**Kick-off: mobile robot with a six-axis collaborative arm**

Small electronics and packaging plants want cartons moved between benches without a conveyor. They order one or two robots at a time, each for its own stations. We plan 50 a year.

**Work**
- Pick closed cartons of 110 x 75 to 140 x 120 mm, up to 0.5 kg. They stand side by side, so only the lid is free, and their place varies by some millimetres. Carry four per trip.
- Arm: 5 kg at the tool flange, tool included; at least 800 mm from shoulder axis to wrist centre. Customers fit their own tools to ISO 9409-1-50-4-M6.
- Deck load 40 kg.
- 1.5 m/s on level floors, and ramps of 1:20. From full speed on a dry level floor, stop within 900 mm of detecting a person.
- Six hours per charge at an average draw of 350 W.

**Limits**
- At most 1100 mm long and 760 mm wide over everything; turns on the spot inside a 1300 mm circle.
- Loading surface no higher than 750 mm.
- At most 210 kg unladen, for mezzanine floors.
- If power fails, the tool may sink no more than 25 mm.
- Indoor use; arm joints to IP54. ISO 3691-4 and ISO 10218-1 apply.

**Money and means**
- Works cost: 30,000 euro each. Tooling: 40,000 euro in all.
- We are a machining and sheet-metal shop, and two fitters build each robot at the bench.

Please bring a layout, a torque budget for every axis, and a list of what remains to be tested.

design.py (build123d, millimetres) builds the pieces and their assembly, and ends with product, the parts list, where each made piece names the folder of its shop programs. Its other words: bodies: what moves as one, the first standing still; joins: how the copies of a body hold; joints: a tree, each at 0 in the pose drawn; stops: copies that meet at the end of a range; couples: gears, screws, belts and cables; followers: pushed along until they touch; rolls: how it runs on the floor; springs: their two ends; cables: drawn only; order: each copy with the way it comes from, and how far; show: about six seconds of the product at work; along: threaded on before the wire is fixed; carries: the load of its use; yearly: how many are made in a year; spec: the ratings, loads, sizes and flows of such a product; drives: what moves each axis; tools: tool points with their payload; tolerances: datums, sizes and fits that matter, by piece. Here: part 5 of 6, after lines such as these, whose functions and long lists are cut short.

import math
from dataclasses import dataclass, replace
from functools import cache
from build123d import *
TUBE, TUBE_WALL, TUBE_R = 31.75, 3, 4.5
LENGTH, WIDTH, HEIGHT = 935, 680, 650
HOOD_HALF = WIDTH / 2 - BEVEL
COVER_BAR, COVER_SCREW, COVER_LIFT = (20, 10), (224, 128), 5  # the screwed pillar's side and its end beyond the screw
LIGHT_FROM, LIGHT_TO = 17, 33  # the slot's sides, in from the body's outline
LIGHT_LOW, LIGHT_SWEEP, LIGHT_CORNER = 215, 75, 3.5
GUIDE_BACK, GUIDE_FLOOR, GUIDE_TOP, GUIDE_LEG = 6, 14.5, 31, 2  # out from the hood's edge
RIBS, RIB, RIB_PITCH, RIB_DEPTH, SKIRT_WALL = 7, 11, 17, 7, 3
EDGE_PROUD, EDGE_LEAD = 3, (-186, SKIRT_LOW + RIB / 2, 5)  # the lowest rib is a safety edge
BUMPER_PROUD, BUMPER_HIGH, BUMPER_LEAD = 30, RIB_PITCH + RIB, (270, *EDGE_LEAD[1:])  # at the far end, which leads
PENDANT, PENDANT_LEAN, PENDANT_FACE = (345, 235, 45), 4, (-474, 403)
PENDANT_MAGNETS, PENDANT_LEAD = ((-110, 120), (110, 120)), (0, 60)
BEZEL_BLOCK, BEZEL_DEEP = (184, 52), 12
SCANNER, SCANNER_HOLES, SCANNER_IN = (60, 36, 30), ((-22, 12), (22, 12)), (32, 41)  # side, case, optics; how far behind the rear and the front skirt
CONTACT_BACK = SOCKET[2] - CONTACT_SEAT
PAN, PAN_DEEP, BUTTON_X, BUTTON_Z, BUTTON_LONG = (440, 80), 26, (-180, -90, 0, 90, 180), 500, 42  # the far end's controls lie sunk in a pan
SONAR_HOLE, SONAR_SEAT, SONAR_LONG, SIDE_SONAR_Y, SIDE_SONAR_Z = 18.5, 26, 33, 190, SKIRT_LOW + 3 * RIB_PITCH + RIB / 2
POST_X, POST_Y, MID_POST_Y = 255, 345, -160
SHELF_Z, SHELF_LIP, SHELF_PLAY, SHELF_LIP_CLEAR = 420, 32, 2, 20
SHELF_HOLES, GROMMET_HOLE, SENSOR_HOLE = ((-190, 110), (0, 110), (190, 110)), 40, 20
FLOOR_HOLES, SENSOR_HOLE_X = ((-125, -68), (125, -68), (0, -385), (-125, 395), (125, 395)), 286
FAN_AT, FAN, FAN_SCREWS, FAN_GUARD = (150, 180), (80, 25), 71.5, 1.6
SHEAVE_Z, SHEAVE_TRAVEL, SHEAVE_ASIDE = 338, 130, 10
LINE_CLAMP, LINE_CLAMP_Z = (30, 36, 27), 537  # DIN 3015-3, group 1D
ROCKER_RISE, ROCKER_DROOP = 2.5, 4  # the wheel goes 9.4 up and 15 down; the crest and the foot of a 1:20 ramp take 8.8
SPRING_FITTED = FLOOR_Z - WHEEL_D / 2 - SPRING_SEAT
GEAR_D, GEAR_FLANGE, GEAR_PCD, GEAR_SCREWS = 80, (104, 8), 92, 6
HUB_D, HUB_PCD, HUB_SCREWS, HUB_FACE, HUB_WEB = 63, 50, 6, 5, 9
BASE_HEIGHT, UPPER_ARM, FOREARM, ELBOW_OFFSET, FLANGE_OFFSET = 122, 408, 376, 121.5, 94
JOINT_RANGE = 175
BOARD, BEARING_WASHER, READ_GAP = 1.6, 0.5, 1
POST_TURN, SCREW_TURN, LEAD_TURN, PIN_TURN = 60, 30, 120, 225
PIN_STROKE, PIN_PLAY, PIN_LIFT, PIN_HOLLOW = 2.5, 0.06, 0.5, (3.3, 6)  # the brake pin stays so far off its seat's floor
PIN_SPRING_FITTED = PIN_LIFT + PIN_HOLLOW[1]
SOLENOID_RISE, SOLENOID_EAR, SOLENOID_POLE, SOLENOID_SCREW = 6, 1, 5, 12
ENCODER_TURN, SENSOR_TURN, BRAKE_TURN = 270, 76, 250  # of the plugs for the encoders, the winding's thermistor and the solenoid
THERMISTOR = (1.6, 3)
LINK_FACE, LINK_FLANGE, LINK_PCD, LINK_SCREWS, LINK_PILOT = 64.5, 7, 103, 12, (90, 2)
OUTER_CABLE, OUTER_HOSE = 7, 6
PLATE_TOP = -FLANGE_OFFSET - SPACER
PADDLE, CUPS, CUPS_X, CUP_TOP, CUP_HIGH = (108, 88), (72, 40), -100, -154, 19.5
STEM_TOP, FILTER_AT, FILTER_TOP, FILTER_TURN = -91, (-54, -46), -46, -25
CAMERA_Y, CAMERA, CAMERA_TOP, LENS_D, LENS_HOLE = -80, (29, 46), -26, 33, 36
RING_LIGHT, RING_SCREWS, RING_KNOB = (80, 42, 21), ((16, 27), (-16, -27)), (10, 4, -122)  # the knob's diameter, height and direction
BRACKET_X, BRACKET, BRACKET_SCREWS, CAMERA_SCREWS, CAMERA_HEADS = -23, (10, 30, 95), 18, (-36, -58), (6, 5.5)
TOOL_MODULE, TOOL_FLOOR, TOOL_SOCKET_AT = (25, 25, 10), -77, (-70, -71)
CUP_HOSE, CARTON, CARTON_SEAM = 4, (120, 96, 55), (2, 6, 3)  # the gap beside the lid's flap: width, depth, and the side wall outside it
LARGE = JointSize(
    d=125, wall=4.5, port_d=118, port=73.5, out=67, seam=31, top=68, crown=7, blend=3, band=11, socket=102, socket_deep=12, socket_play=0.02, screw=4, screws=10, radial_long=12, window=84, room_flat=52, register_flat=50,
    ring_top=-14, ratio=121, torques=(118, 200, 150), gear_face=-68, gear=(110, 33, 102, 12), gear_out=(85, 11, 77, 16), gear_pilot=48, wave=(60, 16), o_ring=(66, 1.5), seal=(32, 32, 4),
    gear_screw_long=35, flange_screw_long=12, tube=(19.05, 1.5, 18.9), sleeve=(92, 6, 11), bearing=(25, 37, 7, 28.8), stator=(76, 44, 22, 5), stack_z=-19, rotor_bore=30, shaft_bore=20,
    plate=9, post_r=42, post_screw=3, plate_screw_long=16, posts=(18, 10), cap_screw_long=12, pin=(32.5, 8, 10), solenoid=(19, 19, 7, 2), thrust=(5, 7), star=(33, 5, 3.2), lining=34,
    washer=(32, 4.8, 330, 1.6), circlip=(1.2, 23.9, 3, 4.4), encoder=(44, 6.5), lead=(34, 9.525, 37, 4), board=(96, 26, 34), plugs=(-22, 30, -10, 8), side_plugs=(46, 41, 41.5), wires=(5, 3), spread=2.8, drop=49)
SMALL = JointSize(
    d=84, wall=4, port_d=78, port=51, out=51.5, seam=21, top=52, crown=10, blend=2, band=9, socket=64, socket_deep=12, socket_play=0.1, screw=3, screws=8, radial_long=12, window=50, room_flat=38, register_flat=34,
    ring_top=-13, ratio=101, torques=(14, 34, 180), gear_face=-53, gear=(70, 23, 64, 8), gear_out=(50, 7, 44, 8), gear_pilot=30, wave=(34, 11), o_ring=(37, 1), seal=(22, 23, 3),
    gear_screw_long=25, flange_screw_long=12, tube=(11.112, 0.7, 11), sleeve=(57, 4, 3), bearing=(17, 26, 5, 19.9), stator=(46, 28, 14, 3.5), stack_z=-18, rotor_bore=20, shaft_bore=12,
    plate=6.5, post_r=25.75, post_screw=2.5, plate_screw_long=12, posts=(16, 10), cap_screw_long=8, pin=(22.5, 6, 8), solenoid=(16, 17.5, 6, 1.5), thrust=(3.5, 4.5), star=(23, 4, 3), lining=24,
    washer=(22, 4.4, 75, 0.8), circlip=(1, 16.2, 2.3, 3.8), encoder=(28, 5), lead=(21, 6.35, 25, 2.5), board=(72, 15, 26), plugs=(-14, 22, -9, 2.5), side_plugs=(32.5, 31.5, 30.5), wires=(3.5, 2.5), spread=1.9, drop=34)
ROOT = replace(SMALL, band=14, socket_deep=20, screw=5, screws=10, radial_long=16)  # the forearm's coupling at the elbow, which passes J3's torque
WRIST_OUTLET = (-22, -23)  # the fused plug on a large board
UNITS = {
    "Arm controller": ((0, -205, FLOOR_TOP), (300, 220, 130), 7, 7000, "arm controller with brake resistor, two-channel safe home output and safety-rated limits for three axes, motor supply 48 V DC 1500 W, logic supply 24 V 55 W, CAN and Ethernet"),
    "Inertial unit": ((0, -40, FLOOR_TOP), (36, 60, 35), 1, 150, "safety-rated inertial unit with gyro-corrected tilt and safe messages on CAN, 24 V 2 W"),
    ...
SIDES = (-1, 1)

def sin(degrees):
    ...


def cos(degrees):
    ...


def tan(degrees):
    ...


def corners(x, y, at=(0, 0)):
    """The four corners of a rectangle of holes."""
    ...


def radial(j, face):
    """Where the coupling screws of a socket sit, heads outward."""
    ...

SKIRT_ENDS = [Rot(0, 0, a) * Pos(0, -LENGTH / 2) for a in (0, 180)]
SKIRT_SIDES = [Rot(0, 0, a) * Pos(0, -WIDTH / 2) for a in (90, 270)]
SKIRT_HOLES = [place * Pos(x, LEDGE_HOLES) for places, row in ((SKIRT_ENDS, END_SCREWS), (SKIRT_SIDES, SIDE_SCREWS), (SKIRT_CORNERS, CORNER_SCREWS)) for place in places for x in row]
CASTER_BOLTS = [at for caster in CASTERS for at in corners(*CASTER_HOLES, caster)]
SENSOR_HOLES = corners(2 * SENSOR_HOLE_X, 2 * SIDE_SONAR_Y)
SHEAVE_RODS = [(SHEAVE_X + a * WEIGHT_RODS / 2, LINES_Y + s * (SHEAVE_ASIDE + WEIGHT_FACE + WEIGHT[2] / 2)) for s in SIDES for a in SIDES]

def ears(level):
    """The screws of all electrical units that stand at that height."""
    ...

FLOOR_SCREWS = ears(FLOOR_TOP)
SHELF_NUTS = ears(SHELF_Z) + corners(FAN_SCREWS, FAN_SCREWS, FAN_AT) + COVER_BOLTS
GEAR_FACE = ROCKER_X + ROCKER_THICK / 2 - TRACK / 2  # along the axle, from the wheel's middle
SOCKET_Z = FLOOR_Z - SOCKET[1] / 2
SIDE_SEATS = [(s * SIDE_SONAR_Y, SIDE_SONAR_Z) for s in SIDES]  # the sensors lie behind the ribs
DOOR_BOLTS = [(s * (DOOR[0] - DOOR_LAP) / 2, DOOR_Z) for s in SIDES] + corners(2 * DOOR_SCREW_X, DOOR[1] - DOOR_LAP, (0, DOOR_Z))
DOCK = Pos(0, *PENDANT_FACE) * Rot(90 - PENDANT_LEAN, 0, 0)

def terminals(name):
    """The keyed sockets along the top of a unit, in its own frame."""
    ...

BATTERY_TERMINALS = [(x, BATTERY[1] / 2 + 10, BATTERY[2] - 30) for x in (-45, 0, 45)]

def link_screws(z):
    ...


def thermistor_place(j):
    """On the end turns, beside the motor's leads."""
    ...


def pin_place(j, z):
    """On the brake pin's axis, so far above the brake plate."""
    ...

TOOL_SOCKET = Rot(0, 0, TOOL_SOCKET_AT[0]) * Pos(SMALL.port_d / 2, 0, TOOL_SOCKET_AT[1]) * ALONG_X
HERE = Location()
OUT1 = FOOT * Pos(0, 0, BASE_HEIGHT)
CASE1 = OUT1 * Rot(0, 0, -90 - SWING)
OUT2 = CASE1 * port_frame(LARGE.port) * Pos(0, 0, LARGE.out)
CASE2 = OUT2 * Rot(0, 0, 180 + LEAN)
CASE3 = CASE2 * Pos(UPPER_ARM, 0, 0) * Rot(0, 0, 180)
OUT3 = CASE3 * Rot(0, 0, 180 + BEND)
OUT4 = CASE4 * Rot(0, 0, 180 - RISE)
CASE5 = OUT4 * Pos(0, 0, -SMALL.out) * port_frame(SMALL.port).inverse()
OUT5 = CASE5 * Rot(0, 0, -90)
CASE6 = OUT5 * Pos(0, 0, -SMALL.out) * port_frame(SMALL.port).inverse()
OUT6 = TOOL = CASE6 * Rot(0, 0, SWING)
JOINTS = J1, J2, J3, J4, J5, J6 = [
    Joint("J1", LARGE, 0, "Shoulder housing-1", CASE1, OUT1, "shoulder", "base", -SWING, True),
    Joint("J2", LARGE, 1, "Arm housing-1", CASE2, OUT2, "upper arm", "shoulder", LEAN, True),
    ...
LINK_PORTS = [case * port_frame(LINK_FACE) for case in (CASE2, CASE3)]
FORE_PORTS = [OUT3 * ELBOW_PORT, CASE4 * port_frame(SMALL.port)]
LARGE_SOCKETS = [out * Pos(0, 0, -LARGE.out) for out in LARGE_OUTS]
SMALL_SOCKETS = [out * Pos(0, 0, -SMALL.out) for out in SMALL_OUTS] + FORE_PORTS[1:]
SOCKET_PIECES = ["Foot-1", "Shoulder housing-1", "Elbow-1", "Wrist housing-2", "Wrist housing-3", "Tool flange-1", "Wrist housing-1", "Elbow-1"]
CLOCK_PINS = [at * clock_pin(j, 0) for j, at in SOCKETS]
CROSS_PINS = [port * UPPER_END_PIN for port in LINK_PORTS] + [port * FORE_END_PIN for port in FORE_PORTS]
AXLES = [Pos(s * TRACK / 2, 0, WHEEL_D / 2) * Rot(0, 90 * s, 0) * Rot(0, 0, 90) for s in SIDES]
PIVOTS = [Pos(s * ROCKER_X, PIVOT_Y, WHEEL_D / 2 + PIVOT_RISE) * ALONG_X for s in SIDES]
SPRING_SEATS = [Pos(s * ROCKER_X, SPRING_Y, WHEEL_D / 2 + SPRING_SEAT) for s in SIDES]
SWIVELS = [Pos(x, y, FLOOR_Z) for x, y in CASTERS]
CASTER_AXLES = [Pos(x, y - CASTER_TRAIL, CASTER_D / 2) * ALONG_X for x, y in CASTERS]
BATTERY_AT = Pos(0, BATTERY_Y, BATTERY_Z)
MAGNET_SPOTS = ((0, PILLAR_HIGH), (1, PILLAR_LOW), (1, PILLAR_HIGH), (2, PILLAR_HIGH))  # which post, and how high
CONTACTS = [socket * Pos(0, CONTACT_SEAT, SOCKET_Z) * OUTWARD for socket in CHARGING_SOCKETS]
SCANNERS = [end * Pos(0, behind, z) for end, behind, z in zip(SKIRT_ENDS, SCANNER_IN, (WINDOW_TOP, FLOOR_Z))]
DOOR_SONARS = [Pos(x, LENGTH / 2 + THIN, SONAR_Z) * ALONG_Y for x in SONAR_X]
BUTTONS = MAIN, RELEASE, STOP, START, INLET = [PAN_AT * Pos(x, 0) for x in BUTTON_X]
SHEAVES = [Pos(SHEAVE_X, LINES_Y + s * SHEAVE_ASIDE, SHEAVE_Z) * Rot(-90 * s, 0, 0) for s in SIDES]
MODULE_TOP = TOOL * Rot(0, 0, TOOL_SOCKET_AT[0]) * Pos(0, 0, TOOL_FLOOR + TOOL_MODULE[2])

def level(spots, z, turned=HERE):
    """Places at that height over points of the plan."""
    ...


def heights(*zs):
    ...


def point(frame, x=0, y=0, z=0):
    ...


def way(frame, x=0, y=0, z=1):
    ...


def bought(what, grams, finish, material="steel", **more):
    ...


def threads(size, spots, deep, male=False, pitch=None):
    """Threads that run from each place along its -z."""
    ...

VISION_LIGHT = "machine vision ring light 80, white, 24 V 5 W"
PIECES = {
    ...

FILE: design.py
    "Camera": bought("industrial camera 29 x 29, C mount, PoE 3 W", 75, "black paint", "aluminium",
                     threads=threads(3, [Pos(-CAMERA[0] / 2, 0, z - CAMERA_TOP) * Rot(0, -90, 0) for z in CAMERA_SCREWS], 5) + threads(25.4, [Pos(0, 0, -CAMERA[1] + 5)], 5, pitch=0.794)),
    "Lens": bought("C-mount lens 12 mm", 70, "black paint", "aluminium", threads=threads(25.4, heights(4), 4, True, 0.794)),
    "Ring light": bought(VISION_LIGHT, 130, "black paint", "aluminium", threads=threads(3, level(RING_SCREWS, 0), 7)), "Ring light knob": bought(VISION_LIGHT, 2, "nickel", "brass"),
    "Suction stem": bought("sprung suction cup holder M10 x 1", 42, "nickel", "brass",
                           threads=threads(10, heights(STEM_TOP), STEM_TOP - CUP_TOP - 22, True, 1) + threads(5, heights(STEM_TOP), 6)),
    "Suction cup": bought("bellows suction cup 21", 2.5, "#4a241c rubber", "rubber NBR"),
    "Vacuum filter": bought("vacuum filter, M5 inlet, push-in outlet", 28, "nickel", "aluminium", threads=threads(6, [HERE], 13, True) + threads(5, heights(FILTER_TOP - PLATE_TOP), 6)),
    **{name: bought(f"push-in {kind} M5 with sealing ring, for hose {hose}", 9, "#23264a plastic", "PBT-GF30", threads=threads(5, [HERE], 4, True))
       for name, kind, hose in (("Hose tee", "tee", CUP_HOSE), ("Hose elbow", "elbow", CUP_HOSE), ("Filter elbow", "elbow", OUTER_HOSE))},
    "Carton": bought("small carton", 200, "#f3e4e0 paint", "card", prop=True),
}

# ---------------------------------------------------------------- bodies, joins and order of assembly


def copies(name, count, first=0):
    return [f"{name}-{first + k + 1}" for k in range(count)]


def share(name, k, each=1):
    """The copies of the k-th set."""
    return copies(name, each, k * each)


def put(names, towards=(0, 0, 1), travel=60):
    return {"put": [names] if isinstance(names, str) else names, "from": towards, "travel": travel}


def group(name, steps, towards, travel):
    return [{"group": name, "steps": steps}, put("@" + name, towards, travel)]


def coupling(kind, j, k, socket):
    """The ring of radial screws at a socket, and the band that is stretched over them. The large ones are of class 10.9, and are tightened to 2.8 N m."""
    screws = [put(name, way(socket * spot), 30) for name, spot in zip(share(f"{kind} coupling screw", k, j.screws), radial(j, 0))]
    return screws + [{"put": [f"{kind} band-{k + 1}"], "in_place": "opened"}]  # stretched over


def pinned(piece):
    """A piece with the pins that clock its sockets or its link flange."""
    pins = [(f"Socket pin-{k + 1}", way(spot)) for k, spot in enumerate(CLOCK_PINS) if SOCKET_PIECES[k] == piece]
    pins += [(f"Link pin-{k + 1}", way(port)) for k, port in enumerate(LINK_PORTS) if piece == f"Arm housing-{k + 1}"]
    joins.extend([pin, piece, "press"] for pin, _ in pins)
    return [put(piece), *(put(pin, towards, 20) for pin, towards in pins)]


def link_screwing(k):
    """Each screw comes in from the side, between the two flanges."""
    return [{"put": [name], "path": [25 * way(LINK_PORTS[k]), 2 * way(LINK_PORTS[k], *spot.position)]} for name, spot in zip(share("Link screw", k, LINK_SCREWS), link_screws(0))]


bodies = {name: [] for name in ("base", "shoulder", "upper arm", "forearm", "wrist 1", "wrist 2", "tool")}
joints, joins, couples, followers, drives, stops, springs = [], [], [], [], [], [], []


def module(joint):
    """Lists a joint module's bodies, joins, axes and drive, and gives the steps that build it."""
    j, name, kind = joint.size, joint.name, joint.kind
    some = lambda piece, each: share(f"{kind} {piece}", joint.copy, each)
    one = lambda piece: some(piece, 1)[0]
    rear, front, at = way(joint.case), way(joint.case, z=-1), point(joint.case)
    inner, outer, short = some("bearing inner ring", 2), some("bearing outer ring", 2), some("short post", 6)
    clips, linings, set_screws = some("circlip", 2), some("brake lining", 2), some("encoder screw", 2)
    aside, (pin, sensor, spring) = way(joint.case, -1, 0, 0), (f"{piece}-{JOINTS.index(joint) + 1}" for piece in ("Cartridge pin", "Winding thermistor", "Brake spring"))
    seat = joint.case * pin_place(j, -j.guide_deep)
    bodies[joint.case_body] += [joint.housing, *map(one, ("cap", "gasket", "motor sleeve", "rear seal", "stator", "brake plate", "bearing washer", "lead guard", "flexspline", "brake solenoid", "encoder reader", "driver board")),
                                pin, sensor, spring, one("pin guide"), *some("solenoid spacer", 2), *some("solenoid screw", 2),
                                *outer, *short, *some("long post", 3), *some("cap screw", 3), *some("plate screw", 3), *some("gear screw", j.gear[3])]
    bodies[joint.out_body] += [*map(one, ("circular spline", "front seal", "O-ring", "output flange", "cable tube", "seam ring", "band", "output encoder")), set_screws[1], f"Socket pin-{JOINTS.index(joint) + 1}",
                               *some("flange screw", j.gear_out[3]), *some("coupling screw", j.screws)]
    bodies[f"{name} rotor"] = [*map(one, ("rotor shaft", "rotor", "wave generator", "wave washer", "motor encoder")), *inner, *clips, *linings, set_screws[0]]
    bodies.update({f"{name} {piece}": [one(piece)] for piece in ("brake plunger", "brake pin", "brake disc")})
    on, moves = (joint.out_body, joint.case_body) if joint.case_moves else (joint.case_body, joint.out_body)
    # The range is the bare axis's. The controller keeps the arm off itself and its carrier, and J6 short of where the camera would meet the wrist.
    joints.extend([
        {"name": name, "type": "hinge", "on": on, "moves": moves, "at": at, "axis": rear, "range": [-JOINT_RANGE - joint.pose, JOINT_RANGE - joint.pose]},
        {"name": f"{name} rotor", "type": "hinge", "on": joint.case_body, "moves": f"{name} rotor", "at": at, "axis": rear},
        {"name": f"{name} slip clutch", "type": "hinge", "on": f"{name} rotor", "moves": f"{name} brake disc", "at": at, "axis": rear, "holds_by": [linings[1], one("brake disc")]},
        {"name": f"{name} brake", "type": "slide", "on": joint.case_body, "moves": f"{name} brake plunger", "at": point(seat), "axis": rear, "range": [0, PIN_STROKE]},
        {"name": f"{name} brake pin", "type": "slide", "on": joint.case_body, "moves": f"{name} brake pin", "at": point(seat), "axis": rear, "range": [0, PIN_STROKE]}])
    stops.extend({"joint": f"{name} brake", "at": end, "between": [one("brake plunger"), one("brake solenoid")]} for end in (0, PIN_STROKE))
    followers.append({"joint": f"{name} brake pin", "between": [one("brake pin"), one("brake plunger")], "toward": 1})
    springs.append({"copy": spring, "from": [joint.case_body, point(seat)], "to": [f"{name} brake pin", point(seat, z=PIN_SPRING_FITTED)]})
    couples.append({"follows": f"{name} rotor", "drive": name, "ratio": -j.ratio if joint.case_moves else j.ratio, "between": [one("wave generator"), one("circular spline")], "unit": True})
    rated, peak, speed = j.torques
    drives.extend([{"joint": name, "by": [one("stator"), one("rotor")], "rated": rated, "peak": peak, "speed": speed, "brake": True},
                   {"joint": f"{name} brake", "by": [one("brake solenoid"), one("brake plunger")], "rated": j.thrust[0], "peak": j.thrust[1], "speed": 100}])
    joins.extend([[one("stator"), one("motor sleeve"), "glue"], [one("rotor"), one("rotor shaft"), "glue"], [one("pin guide"), one("brake plate"), "press"],
                  [sensor, one("stator"), "glue"], [one("gasket"), joint.housing, "glue"], [one("lead guard"), one("brake plate"), "glue"], [one("cable tube"), one("output flange"), "press"],
                  [one("front seal"), one("circular spline"), "press"], [one("bearing washer"), one("brake plate"), "press"],
                  *([piece, one("motor sleeve"), "press"] for piece in (outer[0], one("rear seal"), pin)),
                  *([piece, one("rotor shaft"), "press"] for piece in (*inner, one("wave generator"))), *([clip, one("rotor shaft"), "snap"] for clip in clips)])
    spindle = [put(one("rotor shaft")), put(one("rotor"), rear, 80), put([inner[0], outer[0]], front, 60), put([inner[1], outer[1]], rear, 50)]
    cartridge = [put(one("motor sleeve")), put(pin, rear), put(one("rear seal"), front, 20), put(one("stator"), rear, 60), put(sensor, rear, 20), *group(f"{name} spindle", spindle, rear, 100),
                 *group(f"{name} brake plate", [put(one("brake plate")), put(one("pin guide"), rear, 20), put(one("bearing washer"), front, 20)], rear, 50),
                 put(some("plate screw", 3), rear, 50), put(one("lead guard"), rear, 50),
                 put([one("flexspline"), one("circular spline"), one("wave generator")], front, 50), put(one("front seal"), front, 20)]
    output = [put(one("output flange")), put(one("cable tube"), rear, 30)]
    clutch = [put(piece, rear, 50) for piece in (clips[0], linings[0], one("brake disc"), linings[1], one("wave washer"), clips[1])]
    catch = [put(pieces, rear, 70) for pieces in (spring, one("brake pin"), some("solenoid spacer", 2), [one("brake solenoid"), one("brake plunger")], some("solenoid screw", 2))]
    return [*pinned(joint.housing), *group(f"{name} cartridge", cartridge, front, 130), put(some("gear screw", j.gear[3]), front, 60), put(one("O-ring"), front, 20),
            *group(f"{name} output", output, front, 140), put(some("flange screw", j.gear_out[3]), front, 30), put(one("seam ring"), front, 30),
            *clutch, put(one("motor encoder"), rear, 50), put(set_screws[0], aside, 20), *catch,
            put(some("long post", 3), rear, 60), put(one("encoder reader"), rear, 50), put(one("output encoder"), rear, 50), put(set_screws[1], aside, 20), put(short[:3], rear, 50),
            put(one("driver board"), rear, 50), put(short[3:], rear, 50), put(one("gasket"), rear, 80)]


def running_gear(k, side):
    """The same for a sprung drive wheel."""
    s, one = SIDES[k], lambda piece: f"{piece}-{k + 1}"
    out, bushes = (s, 0, 0), share("Pivot bush", k, 2)
    bodies[f"{side} rocker"] = [*map(one, ("Rocker", "Spring rod", "Rod screw", "Stop stud", "Stop nut", "Wheel drive")), *bushes, *share("Drive screw", k, GEAR_SCREWS)]
    bodies[f"{side} wheel"] = [*map(one, ("Wheel drive output", "Wheel hub", "Tyre")), *share("Hub screw", k, HUB_SCREWS)]
    joints.extend([{"name": f"{side} rocker", "type": "hinge", "on": "base", "moves": f"{side} rocker", "at": point(PIVOTS[k]), "axis": [1, 0, 0], "range": [-ROCKER_RISE, ROCKER_DROOP]},
                   {"name": f"{side} wheel", "type": "hinge", "on": f"{side} rocker", "moves": f"{side} wheel", "at": point(AXLES[k]), "axis": [1, 0, 0]}])
    stops.extend({"joint": f"{side} rocker", "at": at, "between": [one(piece), "Base plate-1"]} for at, piece in ((-ROCKER_RISE, "Spring rod"), (ROCKER_DROOP, "Stop nut")))
    springs.append({"copy": one("Wheel spring"), "from": [f"{side} rocker", point(SPRING_SEATS[k])], "to": ["base", point(SPRING_SEATS[k], z=SPRING_FITTED)]})
    drives.append({"joint": f"{side} wheel", "by": [one("Wheel drive"), one("Wheel drive output")], "rated": 18, "peak": 30, "speed": 1146, "brake": True})
    joins.extend([[one("Tyre"), one("Wheel hub"), "press"], [one("Pivot pin"), one("Clevis"), "press"], *([bush, one("Rocker"), "press"] for bush in bushes)])
    steps = [put(one("Rocker")), put(bushes[0], (1, 0, 0), 30), put(bushes[1], (-1, 0, 0), 30), put([one("Wheel drive"), one("Wheel drive output")], out, 260),
             put(share("Drive screw", k, GEAR_SCREWS), out), *group(f"{side} wheel", [put(one("Wheel hub")), put(one("Tyre"), out)], out, 60), put(share("Hub screw", k, HUB_SCREWS), out),
             put(one("Spring rod")), put(one("Rod screw"), (0, 0, -1)), put(one("Stop stud")), put(one("Wheel spring"), travel=120), put(one("Clevis")), put(one("Pivot pin"), out, 100),
             put(one("Pivot screw"), (0, 0, -1), 30)]
    return [*group(f"{side} drive", steps, (0, 0, -1), 200), put(share("Clevis screw", k, 4), travel=40), put(one("Stop nut"), travel=30)]


def caster(k):
    fork, wheel = f"caster {k + 1} fork", f"caster {k + 1} wheel"
    bodies[fork], bodies[wheel] = [f"Caster fork-{k + 1}"], [f"Caster wheel-{k + 1}"]
    joints.extend([{"name": fork, "type": "hinge", "on": "base", "moves": fork, "at": point(SWIVELS[k]), "axis": [0, 0, 1]},
                   {"name": wheel, "type": "hinge", "on": fork, "moves": wheel, "at": point(CASTER_AXLES[k]), "axis": [1, 0, 0]}])
    return [put([f"Caster {piece}-{k + 1}" for piece in ("plate", "fork", "wheel")], (0, 0, -1), 130), put(share("Caster screw", k, 4), (0, 0, -1), 130)]


def take_up(k, line):
    """A weight with a sheave, which hangs in a loop of that line: the line lifts it, and it falls back."""
    one, weight, wheel = lambda piece: f"{piece}-{k + 1}", f"{line} take-up", f"{line} sheave"
    rods, (lower, upper) = share("Sheave rod", k, 2), share("Sheave collar", k, 2)
    bodies[weight], bodies[wheel] = [one("Sheave weight"), one("Rope guard"), one("Sheave stud")], [one("Sheave")]
    joints.extend([{"name": weight, "type": "slide", "on": "base", "moves": weight, "at": [*SHEAVE_RODS[2 * k], SHEAVE_Z], "axis": [0, 0, 1], "range": [0, SHEAVE_TRAVEL], "holds_by": "load"},
                   {"name": wheel, "type": "hinge", "on": weight, "moves": wheel, "at": point(SHEAVES[k]), "axis": [0, 1, 0]}])
    stops.extend({"joint": weight, "at": at, "between": [one("Sheave weight"), collar]} for at, collar in ((0, lower), (SHEAVE_TRAVEL, upper)))
    steps = [put(one("Sheave weight")), put(one("Rope guard"), way(SHEAVES[k], z=-1), 30), put([one("Sheave stud"), one("Sheave")], way(SHEAVES[k], z=-1), 30)]
    return [put(rods, BELOW, 30), put(upper, BELOW, 220), *group(weight, steps, BELOW, 100), put(lower, BELOW, 30), put(share("Collar screw", k, 2), (-1, 0, 0), 20)]


def side_skirt(k):
    outward = way(SKIRT_SIDES[k], 0, -1, 0)
    steps = [put(f"Side skirt-{k + 1}"), put(share("Ultrasonic sensor", k + 2, 2), outward), put(share("Sensor nut", k + 2, 2), -outward)]
    return group(f"side skirt {k + 1}", steps, outward, 80)


def side_cover(k):
    cover, inward, count = f"Side cover-{k + 1}", (-SIDES[k], 0, 0), len(MAGNET_SPOTS)
    guides, strips = [f"Right light guide-{k + 1}", f"Left light guide-{k + 1}"], share("LED strip", k, 2)
    fittings, pillars, magnets = [f"Cover rail-{k + 1}", f"Cover pillar-{k + 1}"], share("Magnet pillar", k, count), share("Cover magnet", k, count)
    joins.extend([*([piece, cover, "glue"] for piece in guides + fittings + pillars), *([piece, seat, "glue"] for piece, seat in zip(strips + magnets, guides + pillars)),
                  *([magnet, f"Post-{3 * k + n + 1}", "magnet"] for magnet, (n, _) in zip(magnets, MAGNET_SPOTS))])
    steps = [put(cover), *(put(pieces, inward) for pieces in (guides, strips, fittings + pillars, magnets))]
    return [{"group": f"side cover {k + 1}", "steps": steps}, {"put": [f"@side cover {k + 1}"], "path": [[0, 0, COVER_LIFT], [140 * SIDES[k], 0, 0]]}, put(f"Cover screw-{k + 1}", travel=240)]


def on_level(z):
    return [f"{name}-1" for name, ((_, _, at), *_) in UNITS.items() if at == z]


FLOOR_GROMMETS = copies("Floor grommet", len(FLOOR_HOLES)) + copies("Sensor grommet", len(SENSOR_HOLES))
# The frame is MIG welded in a jig; dock and pan are stitched to the hood by TIG. Screws in metal go in with threadlocker.
joins += [[piece, "Base plate-1", "weld"] for piece in copies("Post", 6) + copies("Cross rail", 2) + copies("Floor rail", 2) + copies("Caster nut", 16)]
joins += [[piece, f"Top rail-{k + 1}", "weld"] for k in (0, 1) for piece in share("Post", k, 3) + copies("Cross rail", 3, 2)]
joins += [[f"Arm bearer-{n + 1}", f"Post-{3 * k + n + 1}", "weld"] for k in (0, 1) for n in (0, 1)]
joins += [[f"Battery runner-{k}", f"Floor rail-{k}", "weld"] for k in (1, 2)] + [[lug, f"Post-{n}", "weld"] for lug, n in zip(copies("Frame lug", 6), (2, 3, 5, 6, 3, 6))]
joins += [[gusset, other, "weld"] for gusset in copies("Backing gusset", 2) for other in ("Base plate-1", "Backing bar-1")] + [["Clamp lug-1", "Post-2", "weld"]]
joins += [["Pendant dock-1", "Hood-1", "weld"], ["Control pan-1", "Hood-1", "weld"], ["Hatch seal-1", "Hatch-1", "glue"], ["Tool module-1", "Tool flange-1", "glue"], ["Tool pin-1", "Tool flange-1", "press"]]
joins += [["Pendant-1", peg, "rests"] for peg in copies("Hanger peg", 2)]
joins += [[magnet, other, how] for magnet in copies("Pendant magnet", 2) for other, how in (("Pendant-1", "glue"), ("Pendant dock-1", "magnet"))]
joins += [["Safety edge-1", skirt_, "glue"] for skirt_ in ("Rear skirt-1", *copies("Side skirt", 2))] + [["Front bumper-1", skirt_, "glue"] for skirt_ in ("Front skirt-1", *copies("Corner skirt", 2, 1))]
joins += [[piece, tube, "crimp"] for piece, tube in zip(copies("Deck nut", 4) + copies("Hatch nut", 2), 2 * ["Top rail-1"] + 2 * ["Top rail-2"] + 2 * ["Cross rail-4"])]
joins += [[piece, "Shelf-1", "press"] for piece in copies("Shelf unit nut", len(SHELF_NUTS))] + [[piece, "Hood-1", "press"] for piece in copies("Door nut", len(DOOR_BOLTS))]
joins += [[pin, "Base plate-1", "press"] for pin in copies("Hood pin", 4)] + [[pin, "Arm plate-1", "press"] for pin in copies("Foot pin", 2)]
joins += [[piece, "Base plate-1", "snap"] for piece in FLOOR_GROMMETS] + [[piece, "Shelf-1", "snap"] for piece in copies("Shelf grommet", 3)]
joins += [["Dock grommet-1", "Pendant dock-1", "snap"], ["Deck circlip-1", "Deck grommet-1", "snap"]]
FORE_ENDS = ["Forearm root-1", "Forearm end-1"]
joins += [[end, "Upper tube-1", "glue"] for end in copies("Link flange", 2)] + [[end, "Forearm tube-1", "glue"] for end in FORE_ENDS]
joins += [[pin, end, "press"] for pin, end in zip(copies("Cross pin", 4), copies("Link flange", 2) + FORE_ENDS)]
joins += [[piece, "Upper tube-1", "tie"] for piece in copies("Upper arm strap", 2)] + [[piece, "Forearm tube-1", "tie"] for piece in ("Forearm strap-1", "Forearm tie-1")]
joins += [[f"Suction cup-{k}", f"Suction stem-{k}", "snap"] for k in range(1, 5)]

bodies["upper arm"] += ["Upper tube-1", *copies("Link flange", 2), *copies("Link screw", 2 * LINK_SCREWS), *copies("Link pin", 2), *copies("Cross pin", 2), *copies("Upper arm strap", 2)]
bodies["forearm"] += ["Elbow-1", "Forearm tube-1", "Forearm strap-1", "Forearm tie-1", *FORE_ENDS, *copies("Cross pin", 2, 2), *copies("Socket pin", 2, 6), "Small band-4", "Root band-1",
                      *share("Small coupling screw", 3, SMALL.screws), *copies("Root coupling screw", ROOT.screws)]
bodies["tool"] += [copy for name, count in (("Tool flange", 1), ("Tool socket", 1), ("Tool module", 1), ("Tool pin", 1), ("Tool spacer", 1), ("Tool plate", 1), ("Tool screw", 4), ("Camera bracket", 1), ("Bracket screw", 2),
                                            ("Camera", 1), ("Camera screw", 2), ("Lens", 1), ("Ring light", 1), ("Ring light knob", 1), ("Ring light screw", 2), ("Suction stem", 4), ("Lower stem nut", 4), ("Upper stem nut", 4),
                                            ("Suction cup", 4), ("Vacuum filter", 1), ("Hose tee", 3), ("Hose elbow", 1), ("Filter elbow", 1), ("Filter nut", 1), ("Carton", 1)) for copy in copies(name, count)]

BELOW, FORWARD, BACKWARD = (0, 0, -1), (0, 1, 0), (0, -1, 0)
ALONG_UPPER, ALONG_FORE = way(LINK_PORTS[0]), way(FORE_PORTS[0])
frame_steps = [put("Base plate-1"), put(copies("Caster nut", 16)), put(copies("Post", 6)), put(copies("Cross rail", 2), travel=520), put(copies("Floor rail", 2), travel=520), put(copies("Arm bearer", 2)), put(copies("Top rail", 2)),
               put(copies("Cross rail", 3, 2)), put(copies("Battery runner", 2)), put([f"Frame lug-{n}" for n in (1, 2, 5)], (1, 0, 0)), put([f"Frame lug-{n}" for n in (3, 4, 6)], (-1, 0, 0)),
               put("Clamp lug-1", BACKWARD), put(copies("Backing gusset", 2), BELOW), put("Backing bar-1", FORWARD), put(copies("Hood pin", 4)), put(FLOOR_GROMMETS), put(copies("Deck nut", 4) + copies("Hatch nut", 2))]
socket_steps = lambda k: [put(f"Charging socket-{k}"), put(f"Charging contact-{k}", FORWARD), put(f"Contact washer-{k}", BACKWARD), put(f"Contact screw-{k}", BACKWARD)]
shelf_steps = [put("Shelf-1"), put(copies("Shelf unit nut", len(SHELF_NUTS)), BELOW), put(copies("Shelf grommet", 3)), put(on_level(SHELF_Z) + ["Fan-1"]), put("Fan guard-1"),
               put(copies("Shelf unit screw", len(ears(SHELF_Z))) + copies("Fan screw", 4), travel=90)]

hood_steps = [put("Hood-1"), put("Pendant dock-1", (0, cos(30), -sin(30)), 200), put(copies("Hanger peg", 2), way(DOCK)), put(copies("Peg screw", 2), way(DOCK, z=-1)), put("Dock grommet-1", way(DOCK, z=-1)),
              put("Control pan-1", BACKWARD), put(["Main switch-1", "Release switch-1", "Stop button-1", "Start button-1", "Charging inlet-1"], FORWARD, 80),
              put(copies("Button nut", len(BUTTONS)) + copies("Door nut", len(DOOR_BOLTS)), BACKWARD)]
door_steps = [put("Service door-1"), put(copies("Ultrasonic sensor", 4), FORWARD), put(copies("Sensor nut", 4), BACKWARD)]
pendant_steps = [put([f"Pendant{piece}-1" for piece in ("", " screen", " power button", " stop collar", " stop button")]), put(copies("Pendant magnet", 2), way(DOCK, z=-1))]
hatch_steps = [put("Hatch-1"), put("Hatch seal-1"), put("Tray-1"), put(copies("Tray screw", 4), BELOW)]
upper_steps = [put("Upper tube-1"), put("Link flange-1", -ALONG_UPPER), put("Link flange-2", ALONG_UPPER), put(copies("Cross pin", 2), way(CROSS_PINS[0]), 20)]
fore_steps = [put("Forearm tube-1"), put(FORE_ENDS[0], -ALONG_FORE), put(FORE_ENDS[1], ALONG_FORE), put(copies("Cross pin", 2, 2), way(CROSS_PINS[2]), 20)]
stem_steps = lambda k: [put(f"Suction stem-{k}"), put(f"Lower stem nut-{k}"), put(f"Suction cup-{k}", BELOW)]
gripper_steps = [put("Tool plate-1"), put("Camera bracket-1"), put(copies("Bracket screw", 2), BELOW), put(["Ring light-1", "Ring light knob-1"], BELOW), put(copies("Ring light screw", 2)),
                 *group("camera", [put("Camera-1"), put("Lens-1", BELOW)], (1, 0, 0), 80), put(copies("Camera screw", 2), (-1, 0, 0), 30),
                 *(step for k in range(1, 5) for step in group(f"stem {k}", stem_steps(k), BELOW, 60)), put(copies("Upper stem nut", 4)), put("Vacuum filter-1"), put("Filter nut-1", BELOW),
                 put(copies("Hose tee", 3) + ["Hose elbow-1", "Filter elbow-1"])]

order = [
    *frame_steps, *(step for k in range(4) for step in caster(k)), *running_gear(0, "left"), *running_gear(1, "right"),
    put("Laser scanner-2", FORWARD, 80), put(copies("Scanner screw", 2)),
    put(["Rear skirt-1", "Front skirt-1"], travel=520), *side_skirt(0), *side_skirt(1), put(copies("Corner skirt", 4), travel=520), put(copies("Skirt screw", len(SKIRT_HOLES))),
    {"put": ["Scanner bezel-1"], "path": [[0, BEZEL_DEEP + 2, 0], [0, 0, -130]]}, put("Laser scanner-1", BACKWARD, 80), put(copies("Bezel screw", 2)),
    *(step for k in (1, 2) for step in group(f"charging socket {k}", socket_steps(k), FORWARD, 70)), put(copies("Socket screw", 4)),
    put("Safety edge-1", BACKWARD, 900), put("Front bumper-1", FORWARD, 80),
    {"put": copies("Battery clamp", 2), "path": [[0, 0, 40], [0, 520, 0]]}, put(copies("Clamp screw", 2)),
    {"put": ["Arm controller-1", "Inertial unit-1"], "path": [[0, 0, 60], [0, -500, 0]]}, put("Standby battery-1"), put(copies("Floor unit screw", len(FLOOR_SCREWS))),
    {"group": "shelf", "steps": shelf_steps}, {"put": ["@shelf"], "path": [[0, 0, SHELF_LIP + 4], [0, 650, 0]]}, put(copies("Shelf screw", 4), travel=240),
    {"group": "arm plate", "steps": [put("Arm plate-1"), *take_up(0, "cable"), *take_up(1, "hose")]}, {"put": ["@arm plate"], "path": [[0, 0, 10], [12, 0, 0], [0, 0, 400]]},
    put(copies("Arm plate bolt", 4)), put(copies("Foot pin", 2)), put(copies("Foot cover post", 4)), put("Line clamp-1", (1, 0, 0), 40), put("Line clamp screw-1", (1, 0, 0), 40),
    *group("hood", hood_steps, (0, 0, 1), 540), put(copies("Deck screw", 4)),
    *group("foot", pinned("Foot-1"), (0, 0, 1), 60), put(copies("Foot bolt", 4), travel=80), put("Foot cover-1", travel=80), put(copies("Foot cover screw", 4)),
    put("Deck grommet-1"), put("Deck circlip-1", BELOW, 20),
    *group("J1", module(J1), way(OUT1), 60), *coupling("Large", LARGE, 0, LARGE_SOCKETS[0]),
    *group("J2", module(J2), way(OUT2), 60), *coupling("Large", LARGE, 1, LARGE_SOCKETS[1]),
    *group("upper tube", upper_steps, ALONG_UPPER, 60), *link_screwing(0),
    *group("J3", module(J3), ALONG_UPPER, 60), *link_screwing(1),
    *group("elbow", pinned("Elbow-1"), -way(OUT3), 60), *coupling("Large", LARGE, 2, LARGE_SOCKETS[2]),
    *group("forearm tube", fore_steps, ALONG_FORE, 60), *coupling("Root", ROOT, 0, FORE_PORTS[0]),
    *group("J4", module(J4), ALONG_FORE, 60), *coupling("Small", SMALL, 3, SMALL_SOCKETS[3]),
    *group("J5", module(J5), -way(OUT4), 60), *coupling("Small", SMALL, 0, SMALL_SOCKETS[0]),
    *group("J6", module(J6), -way(OUT5), 60), *coupling("Small", SMALL, 1, SMALL_SOCKETS[1]),
    *group("tool flange", [*pinned("Tool flange-1"), put("Tool socket-1", way(TOOL * TOOL_SOCKET)), put("Tool module-1"), put("Tool pin-1", BELOW)], BELOW, 60), *coupling("Small", SMALL, 2, SMALL_SOCKETS[2]),
    *(step for j in JOINTS for step in (put(f"{j.kind} cap-{j.copy + 1}", way(j.case), 80), put(share(f"{j.kind} cap screw", j.copy, 3), way(j.case), 30))),
    put("Tool spacer-1", BELOW), *group("gripper", gripper_steps, BELOW, 130), put(copies("Tool screw", 4), BELOW),
    {"put": copies("Upper arm strap", 2) + ["Forearm strap-1", "Forearm tie-1"], "in_place": "wound"},
    # What is opened for service goes on last.
    put("Battery-1", FORWARD, 420), put(copies("Battery screw", 2), FORWARD, 130),
    *group("door", door_steps, FORWARD, 60), put(copies("Door screw", len(DOOR_BOLTS)), FORWARD), *side_cover(0), *side_cover(1),
    *group("hatch", hatch_steps, (0, 0, 1), 60), put(copies("Hatch screw", 2)),
    *group("pendant", pendant_steps, way(DOCK), 100), put("Carton-1", BELOW),
]

# ---------------------------------------------------------------- cables and hoses

BEND_RADIUS = 3.4  # in diameters
LANES = range(522, 575, 4)  # the heights at which the harness crosses the shelf
UNDER_SHELF, BEHIND_SHELF, BEFORE_SHELF, BEHIND_PAN, OVER_CLAMP = 392, -200, 394, 374, 576
UNDER_BATTERY, BESIDE_BATTERY, INSIDE_POSTS = 151, 250, 200
DARK, RED, SIGNAL, HOSE = "black rubber", "red rubber", "grey rubber", "white plastic"
cables = []


def on(body, frame, *spots):
    return [(body, point(frame, *spot)) for spot in spots]


def bent(d, corners_):
    """Straight runs between corners, each corner rounded."""
    through = [[corners_[0][0], corners_[0][1], (corners_[1][1] - corners_[0][1]).normalized()]]
    for (_, before), (body, here), (_, after) in zip(corners_, corners_[1:], corners_[2:]):
        coming, going = (here - before).normalized(), (after - here).normalized()
        r, half = BEND_RADIUS * d, coming.get_angle(going) / 2
        middle = [body, here + (going - coming) * (r * tan(half / 2) / 2 / cos(half)), (coming + going).normalized()]
        through += [[body, here - r * tan(half) * coming, coming], middle, [body, here + r * tan(half) * going, going]] if half > 4 else [middle]
    return through + [[corners_[-1][0], corners_[-1][1], (corners_[-1][1] - corners_[-2][1]).normalized()]]


def looped(spots):
    """A free loop through all but the first and the last spot, which only give its direction there."""
    return [[body, here, ((here - before).normalized() + (after - here).normalized()).normalized()] for (_, before), (body, here), (_, after) in zip(spots, spots[1:], spots[2:])]


def lay(d, finish, through):
    cables.append({"d": d, "finish": finish, "through": through})


def in_base(*spots):
    return [("base", Vector(spot)) for spot in spots]


def socket(name, k):
    return in_base(Vector(UNITS[name][0]) + terminals(name)[k])


def across(start, z, x, y):
    """From the end of a run, up to that height and over to x, y."""
    last = start[-1][1]
    return start + in_base((last.X, last.Y, z), (x, y, z))


def lane():
    """The height for the next cable."""
    return LANES[5 * len(cables) % len(LANES)]


def inboard(start, z=None):
    """Rises outside the posts, and comes in between them."""
    last = start[-1][1]
    return across(start, z or lane(), math.copysign(INSIDE_POSTS, last.X), last.Y)


def over(one, other, z=None):
    """Joins two runs by way of a lane."""
    z = z or lane()
    tops = [in_base((run[-1][1].X, run[-1][1].Y, z)) if abs(run[-1][1].Z - z) > 1 else [] for run in (one, other)]
    return one + tops[0] + tops[1] + other[::-1]


def wire(d, finish, one, other, z=None):
    lay(d, finish, bent(d, over(one, other, z)))


def controller(k):
    """Leaves the arm controller and comes up behind the shelf."""
    start = socket("Arm controller", k)
    return across(start, 330, start[0][1].X, BEHIND_SHELF)


def battery_lead(k):
    body, plug = on("base", BATTERY_AT, BATTERY_TERMINALS[k])[0]
    return [(body, plug), (body, Vector(plug.X, BEFORE_SHELF, plug.Z))]


def button(place, x=0, up=0):
    return on("base", place, (x, -up, -BUTTON_LONG))


def standby(k):
    """Leaves the standby battery and comes up behind the shelf."""
    return across(socket("Standby battery", k), 300, 10 * k - 50, BEHIND_SHELF - 15)


def from_front_skirt(start, s, out, ahead):
    """Comes up through the base plate, so far from the hole's middle, and runs aside under the battery's way out before it rises."""
    (x, y), z = FLOOR_HOLES[3 + (s > 0)], start[-1][1].Z
    return inboard(across(start + in_base((x + s * out, y + ahead, z)), UNDER_BATTERY, s * BESIDE_BATTERY, y + ahead))


def front_scanner_lead(s):
    side, case, _ = SCANNER
    return from_front_skirt(on("base", SCANNERS[1], (-10 * s, side / 2, 8 - case), (-10 * s, side / 2 + 19, 8 - case)), s, -7, -9)


def rear_scanner_lead(s):
    start = on("base", SCANNERS[0], (6 * s, SCANNER[0] / 2, -SCANNER[1] / 2))
    return across(start + in_base((6 * s, FLOOR_HOLES[2][1], start[0][1].Z)), 300, 50 + 6 * s, BEHIND_SHELF - 20)


def bumper_lead():
    """Runs between the skirt and a gusset, above the scanner's slot."""
    (x, z, _), behind, high = BUMPER_LEAD, RIB_DEPTH + 11.5, SOCKET_Z
    return from_front_skirt(on("base", SKIRT_ENDS[1], (x, RIB_DEPTH, z), (x, behind, z), (x, behind, high), (FLOOR_HOLES[4][0], behind, high)), -1, 0, 10)


def from_side_skirt(k, x, z, behind, unit_socket):
    """Comes up through the grommet behind a side sensor, and in over the line clamp's lug."""
    high = max(lane(), LINE_CLAMP_Z + TUBE / 2 + 5)
    return inboard(on("base", SKIRT_SIDES[k], (x, behind, z), (x, WIDTH / 2 - SENSOR_HOLE_X, z)), high), unit_socket, high


def wheel_lead(k, n):
    """n: motor, encoder, the encoder's second output, brake."""
    s, (x, y), (hole_x, hole_y), row, column = SIDES[k], FLOOR_HOLES[k], SHELF_HOLES[2 * k], SIDES[n % 2], 6 * SIDES[n // 2]
    plug, shift = point(AXLES[k], -37, 0, GEAR_FACE - 193 + column) + Vector(0, 0, 7 * row), -6 * s * row
    start = [(("left rocker", "right rocker")[k], spot) for spot in (plug, Vector(plug.X, y + column, plug.Z))] + in_base((x + shift, y + column, plug.Z))
    return across(start, UNDER_SHELF - 12, hole_x + shift, hole_y + column)


# Rails
#   48 V: battery, 50 Ah, 80 A at most, through the main switch to the fuse block. From there: the two converters (6 A, 3 A); the charge contactor and its contacts (30 A);
#     both contactors in series (60 A) to the drive fuse block, with a slow 20 A each for the wheel drivers (15 A, 30 A peak) and the arm controller (10 A, 30 A peak).
#     The arm rests while the carrier drives, so their peaks do not meet.
#     The charging inlet joins the fuse block by a 15 A fuse of its own and needs no controller: a hand charger's voltage wakes the BMS of a flat battery.
#   24 V, 10 A, ahead of the contactors: vehicle and safety controllers, the logic of both wheel drivers and of the arm controller, with the pendant, and the standby battery's charger; 205 W in all.
#   24 V standby, 2.5 Ah: through the stop button's third contact and the release switch to the brake relay's release input. It frees both wheels' brakes (0.9 A) for two hours, with all else dead.
#   12 V, 8 A: computer and network switch, which feeds the camera by PoE.
#   Arm, 48 V, 30 A peak, and CAN: from the arm controller through all six driver boards to the tool module, whose 24 V, 0.8 A feed the tool socket and the ring light.
#     The thin pair from J3 on lies behind a 5 A fuse on J3's board.
# Drivers and inputs
#   J1 to J6: motor, thermistor, brake solenoid and both encoders each have their lead to the joint's own driver board.
#     The motor plugs bear 10 A (wrist: 3 A) without a break; the driver allows the peak of 18 A (4 A) for a second.
#     A brake solenoid takes 1 A from the 48 V for 60 ms, one joint after the other, and is then held by pulses that give it 9 V; without the 48 V its pin rises.
#   Wheels: motor and encoder go to the wheel's driver, which hangs on the vehicle controller's CAN; the encoder's second output goes to the safety controller.
#     The brake's 24 V come from the driver through the brake relay's two force-guided contacts.
#   Safety controller, all in two channels. In: stop button, start button, both scanners' fields (161 degrees ahead, 133 behind), bumper, safety edge, both wheels' speed,
#     release switch, the inlet's pilot contact, the inertial unit's tilt (safe messages, which the vehicle controller passes on) and, from the arm controller, the pendant's stop button and the safe home signal. Out: safe torque off of both wheel drivers, brake relay, contactors, the arm's stop.
#     It picks the scanners' fields by the speed that it measures: 1100 ahead at 1.5 m/s, of which the stop takes 755. Unless the arm is at rest over the deck it allows 0.3 m/s. On a ramp it holds a lower speed, to be set by trials.
#     A field or a stop button starts a ramp of 2 m/s2, which it watches. At standstill, at once if a wheel leaves the ramp, and after 0.8 s at the latest, it takes the torque off and opens the brake relay.
#     Bumper, safety edge and too high a speed do that at once. They and the stop buttons also drop both contactors after 0.8 s; controllers, pendant and wheel encoders stay alive.
#     The release switch or a plug in the inlet keeps the torque off. With the front field muted at a dock it allows 0.2 m/s: the stop takes 22, within the bumper's 25.
#     The flush safety edge only reports a touch. So the carrier backs, and turns on the spot, at 0.3 m/s at most, and turns only where its route leaves 500 clear and the side sensors see room.
#   Vehicle controller: inertial unit, eight ultrasonic sensors, LED strips, sounder, fan, pump, valve, charge contactor and the battery's BMS.
# Vacuum, 0.5 bar below the room: pump, valve, hose, filter, fittings, holders, cups. The four cups hold 55 N; the valve vents them to let go.
# Each cable ends in a plug or a ring lug, and the harness is tied to the frame; plugs, lugs and ties are left off
PENDANT_SLACK = in_base(*((x, -394, z) for x, z in ((75, 455), (75, 195), (135, 195), (135, 560), (195, 560), (195, 300))), (140, -345, 300))
VEHICLE, SAFETY, SWITCH, FUSES = "Vehicle controller", "Safety controller", "Network switch", "Fuse block"
LEFT, RIGHT, DRIVE_FUSES, LOGIC, BRAKES = "Left wheel driver", "Right wheel driver", "Drive fuse block", "Converter 24 V", "Brake relay"
wire(7, RED, across(battery_lead(1), SHELF_Z + 20, BUTTON_X[0] - 5, BEHIND_PAN), button(MAIN, -5), BUTTON_Z)
wire(7, RED, button(MAIN, 5), socket(FUSES, 0), BUTTON_Z)
wire(7, DARK, button(INLET, -4), socket(FUSES, 6), BUTTON_Z)
wire(7, DARK, battery_lead(0), socket(FUSES, 1))
for k, contact in enumerate(CONTACTS):
    wire(6, (DARK, RED)[k], from_front_skirt(on("base", contact, (0, 0, -CONTACT_BACK - 8), (0, 0, -CONTACT_BACK - 30)), -SIDES[k], 7, -2), socket("Charge contactor", k))
for d, one, other in (
        (10, (FUSES, 2), ("First contactor", 0)), (10, ("First contactor", 1), ("Second contactor", 1)), (10, ("Second contactor", 2), (DRIVE_FUSES, 0)), (8, (DRIVE_FUSES, 1), (LEFT, 0)),
        (8, (DRIVE_FUSES, 3), (RIGHT, 6)), (6, (FUSES, 3), (LOGIC, 2)), (6, (FUSES, 5), ("Converter 12 V", 0)), (8, (FUSES, 4), ("Charge contactor", 2)), (5, (LOGIC, 1), (VEHICLE, 0)),
        (5, (LOGIC, 0), (SAFETY, 0)), (4, (LOGIC, 4), (LEFT, 3)), (4, (LOGIC, 5), (RIGHT, 3)), (5, ("Converter 12 V", 1), ("Computer", 1)), (5, ("Converter 12 V", 2), (SWITCH, 5)),
        (4, (LEFT, 6), (BRAKES, 0)), (4, (RIGHT, 0), (BRAKES, 5))):
    wire(d, DARK, socket(*one), socket(*other))
for d, one, other in (
        (4, (SAFETY, 1), ("First contactor", 2)), (4, (SAFETY, 2), ("Second contactor", 0)), (4, (SAFETY, 7), (VEHICLE, 2)), (5, (SWITCH, 0), ("Computer", 0)), (5, (SWITCH, 4), (VEHICLE, 1)),
        (4, (VEHICLE, 3), (LEFT, 1)), (4, (VEHICLE, 4), (RIGHT, 5)), (4, (VEHICLE, 5), ("Sounder", 0)), (4, (VEHICLE, 6), ("Vacuum pump", 0)),
        (4, (VEHICLE, 7), ("Vacuum valve", 2)), (4, (VEHICLE, 8), ("Charge contactor", 3)), (4, (SAFETY, 11), (LEFT, 2)), (4, (SAFETY, 12), (RIGHT, 4)), (4, (SAFETY, 15), (BRAKES, 2))):
    wire(d, SIGNAL, socket(*one), socket(*other))
wire(8, DARK, socket(DRIVE_FUSES, 2), controller(5))
wire(5, DARK, socket(LOGIC, 3), controller(6))
wire(6, SIGNAL, socket(SAFETY, 3), controller(1))
wire(5, SIGNAL, socket(SWITCH, 3), controller(0))
wire(7, DARK, on("base", DOCK, (*PENDANT_LEAD, -PENDANT[2]), (*PENDANT_LEAD, -85)) + PENDANT_SLACK, socket("Arm controller", 4), 360)
wire(4, SIGNAL, button(STOP, 0, 5), socket(SAFETY, 4), BUTTON_Z + 5)
wire(4, SIGNAL, button(START, 0, 5), socket(SAFETY, 6), BUTTON_Z + 5)
wire(4, SIGNAL, button(RELEASE, 0, 5), socket(SAFETY, 17), BUTTON_Z + 5)
wire(4, SIGNAL, button(INLET, 5, 5), socket(SAFETY, 18), BUTTON_Z + 5)
wire(4, DARK, socket(LOGIC, 6), standby(0))
wire(4, DARK, across(standby(1), lane(), 5, BEHIND_PAN), button(STOP, 5), BUTTON_Z)
lay(4, DARK, bent(4, button(STOP, -5) + in_base((-5, BEHIND_PAN, BUTTON_Z), (BUTTON_X[1] + 5, BEHIND_PAN, BUTTON_Z)) + button(RELEASE, 5)))
wire(4, DARK, button(RELEASE, -5), socket(BRAKES, 3), BUTTON_Z)
wire(3, SIGNAL, bumper_lead(), socket(SAFETY, 16))
for lead, fields, scans in ((front_scanner_lead, 5, 1), (rear_scanner_lead, 8, 6)):
    wire(5, SIGNAL, lead(1), socket(SAFETY, fields))
    wire(5, SIGNAL, lead(-1), socket(SWITCH, scans))
for k in (0, 1):
    wire(3, SIGNAL, *from_side_skirt(k, *EDGE_LEAD[:2], RIB_DEPTH, socket(SAFETY, 9 + k)))
    for n, seat in enumerate(SIDE_SEATS):
        wire(4, SIGNAL, *from_side_skirt(k, *seat, RIB_DEPTH + SONAR_LONG, socket(VEHICLE, 16 + 2 * k + n)))
wire(4, SIGNAL, across(socket("Inertial unit", 0), UNDER_SHELF, *SHELF_HOLES[1]), socket(VEHICLE, 9))
wire(4, SIGNAL, battery_lead(2), socket(VEHICLE, 10))
wire(4, SIGNAL, on("base", Pos(*FAN_AT, SHELF_Z + 8), (FAN[0] / 2, 0, 0), (FAN[0] / 2 + 15, 0, 0)), socket(VEHICLE, 11))
for k, place in enumerate(DOOR_SONARS):
    wire(4, SIGNAL, on("base", place, (0, 0, -SONAR_LONG), (0, 0, -59)), socket(VEHICLE, 12 + k))
for k, (x, y) in enumerate(corners(2, 2)):
    strip = Pos(0, y * (LENGTH / 2 - (LIGHT_FROM + LIGHT_TO) / 2), LIGHT_LOW + 40)
    start = on("base", strip, (x * (HOOD_HALF + GUIDE_BACK - 3), 0, 0), (x * (BESIDE_BATTERY if y > 0 else INSIDE_POSTS), 0, 0))
    if x < 0 and y < 0:  # round the take-ups
        start = across(start, lane(), -INSIDE_POSTS, FLOOR_HOLES[2][1]) + in_base((-50, -POST_Y, lane()))
    wire(4, SIGNAL, start, socket(VEHICLE, 20 + k))
for k, driver in enumerate((LEFT, RIGHT)):
    wire(8, "orange rubber", wheel_lead(k, 0), socket(driver, (5, 1)[k]))
    wire(6, "green rubber", wheel_lead(k, 1), socket(driver, (4, 2)[k]))
    wire(5, "yellow rubber", wheel_lead(k, 2), socket(SAFETY, 13 + k))
    wire(4, DARK, wheel_lead(k, 3), socket(BRAKES, (1, 4)[k]))
wire(OUTER_HOSE, HOSE, socket("Vacuum pump", 1), socket("Vacuum valve", 0))


# Inside the arm. n is 0 for the power pair and 1 for the bus pair; they lie side by side, and twist in the hollow axes.
def beside(j, n):
    return SIDES[n] * j.spread


def plug_z(j):
    return j.board_z + BOARD + j.wires[0] / 2 + 0.3


def by_port(joint, n):
    """From the board's outer plug down the housing and into the port."""
    j, y = joint.size, joint.size.plugs[2 + n]
    return on(joint.case_body, joint.case, (j.plugs[1], y, plug_z(j)), (j.drop, y, plug_z(j)), (j.drop, beside(j, n), 0))


def twisted(body, middle, axis, one, other, size):
    """Half-way between two offsets from an axis."""
    half = one + other if one.dot(other) > -0.9 else axis.cross(one)
    return [(body, middle + size * half.normalized())]


def by_tube(joint, n, beyond):
    """From the board's inner plug down the cable tube; beyond is the frame whose y the pair leaves along."""
    j, side = joint.size, beside(joint.size, n)
    plug = WRIST_OUTLET if (joint, n) == (J3, 0) else (j.plugs[0], j.plugs[2 + n])
    start = on(joint.case_body, joint.case, (*plug, plug_z(j)), (1, side, plug_z(j) + j.wires[0] / 2), (0, side, j.plate_top))
    near, far = way(joint.case, 0, 1, 0), way(beyond, 0, 1, 0)
    return start + twisted(joint.case_body, point(joint.case, z=j.stack_z), way(joint.case), near, far, side) + [(joint.out_body, point(joint.case, z=j.tube_start + 6) + side * far)]


for n, finish in enumerate((RED, SIGNAL)):
    large, small = LARGE.wires[n], SMALL.wires[n]
    lay(large, finish, bent(large, by_tube(J1, n, CASE1) + across(socket("Arm controller", 2 + n), 345, *tuple(point(CASE1, y=beside(LARGE, n)))[:2])[::-1]))
    lay(large, finish, bent(large, by_port(J1, n) + by_tube(J2, n, CASE1)[::-1]))
    middle = twisted("upper arm", point(CASE2, UPPER_ARM / 2), way(CASE2, 1, 0, 0), way(CASE2, 0, 1, 0), way(CASE3, 0, 1, 0), beside(LARGE, n))
    lay(large, finish, bent(large, by_port(J2, n) + middle + by_port(J3, n)[::-1]))
    lay(small, finish, bent(small, by_tube(J3, n, OUT3) + on("forearm", OUT3, (0, beside(SMALL, n), -ELBOW_OFFSET)) + by_port(J4, n)[::-1]))
    lay(small, finish, bent(small, by_tube(J4, n, CASE5) + by_port(J5, n)[::-1]))
    lay(small, finish, bent(small, by_tube(J5, n, CASE6) + by_port(J6, n)[::-1]))
    lay(small, finish, bent(small, by_tube(J6, n, MODULE_TOP) + on("tool", MODULE_TOP, (0, beside(SMALL, n), 0))))
lay(4, DARK, bent(4, on("tool", TOOL * TOOL_SOCKET, (0, 0, (TOOL_MODULE[0] - SMALL.port_d) / 2), (0, 0, -8))))
for joint in JOINTS:
    j, turned = joint.size, lambda angle, *spots: on(joint.case_body, joint.case * Rot(0, 0, angle), *((r, 0, z) for r, z in spots))
    coil, in_guard = point(joint.case * pin_place(j, SOLENOID_RISE + j.solenoid[1] / 2)), (j.lead[2], j.plate_top - 0.5)
    to_plug = turned(BRAKE_TURN, (j.side_plugs[2], j.plate_top + SOLENOID_RISE + j.solenoid[1] / 2), (j.side_plugs[2], j.board_z))
    branch, mouth, ribbon = j.encoder_z + 4, j.side_plugs[0], j.board_z - 1.5
    lay(j.lead[3], DARK, bent(j.lead[3], turned(LEAD_TURN, (j.lead[0], j.windings), (j.lead[0], j.windings + j.lead[3]), in_guard, (j.lead[2], j.board_z))))
    lay(1, SIGNAL, bent(1, on(joint.case_body, joint.case * thermistor_place(j), (0, 0, THERMISTOR[1]), (0, 0, THERMISTOR[1] + 2)) + turned(LEAD_TURN, in_guard, (j.lead[2], branch))
                        + turned(SENSOR_TURN, (j.side_plugs[1], branch), (j.side_plugs[1], j.board_z))))
    lay(1.5, RED, bent(1.5, [(joint.case_body, coil + (to_plug[0][1] - coil).normalized() * j.solenoid[0] / 2)] + to_plug))
    lay(1, SIGNAL, bent(1, turned(ENCODER_TURN, (j.reader_r, j.reader_z + BOARD / 2), (mouth + BEND_RADIUS, j.reader_z + BOARD / 2), (mouth + BEND_RADIUS, ribbon), (mouth, ribbon))))  # a ribbon
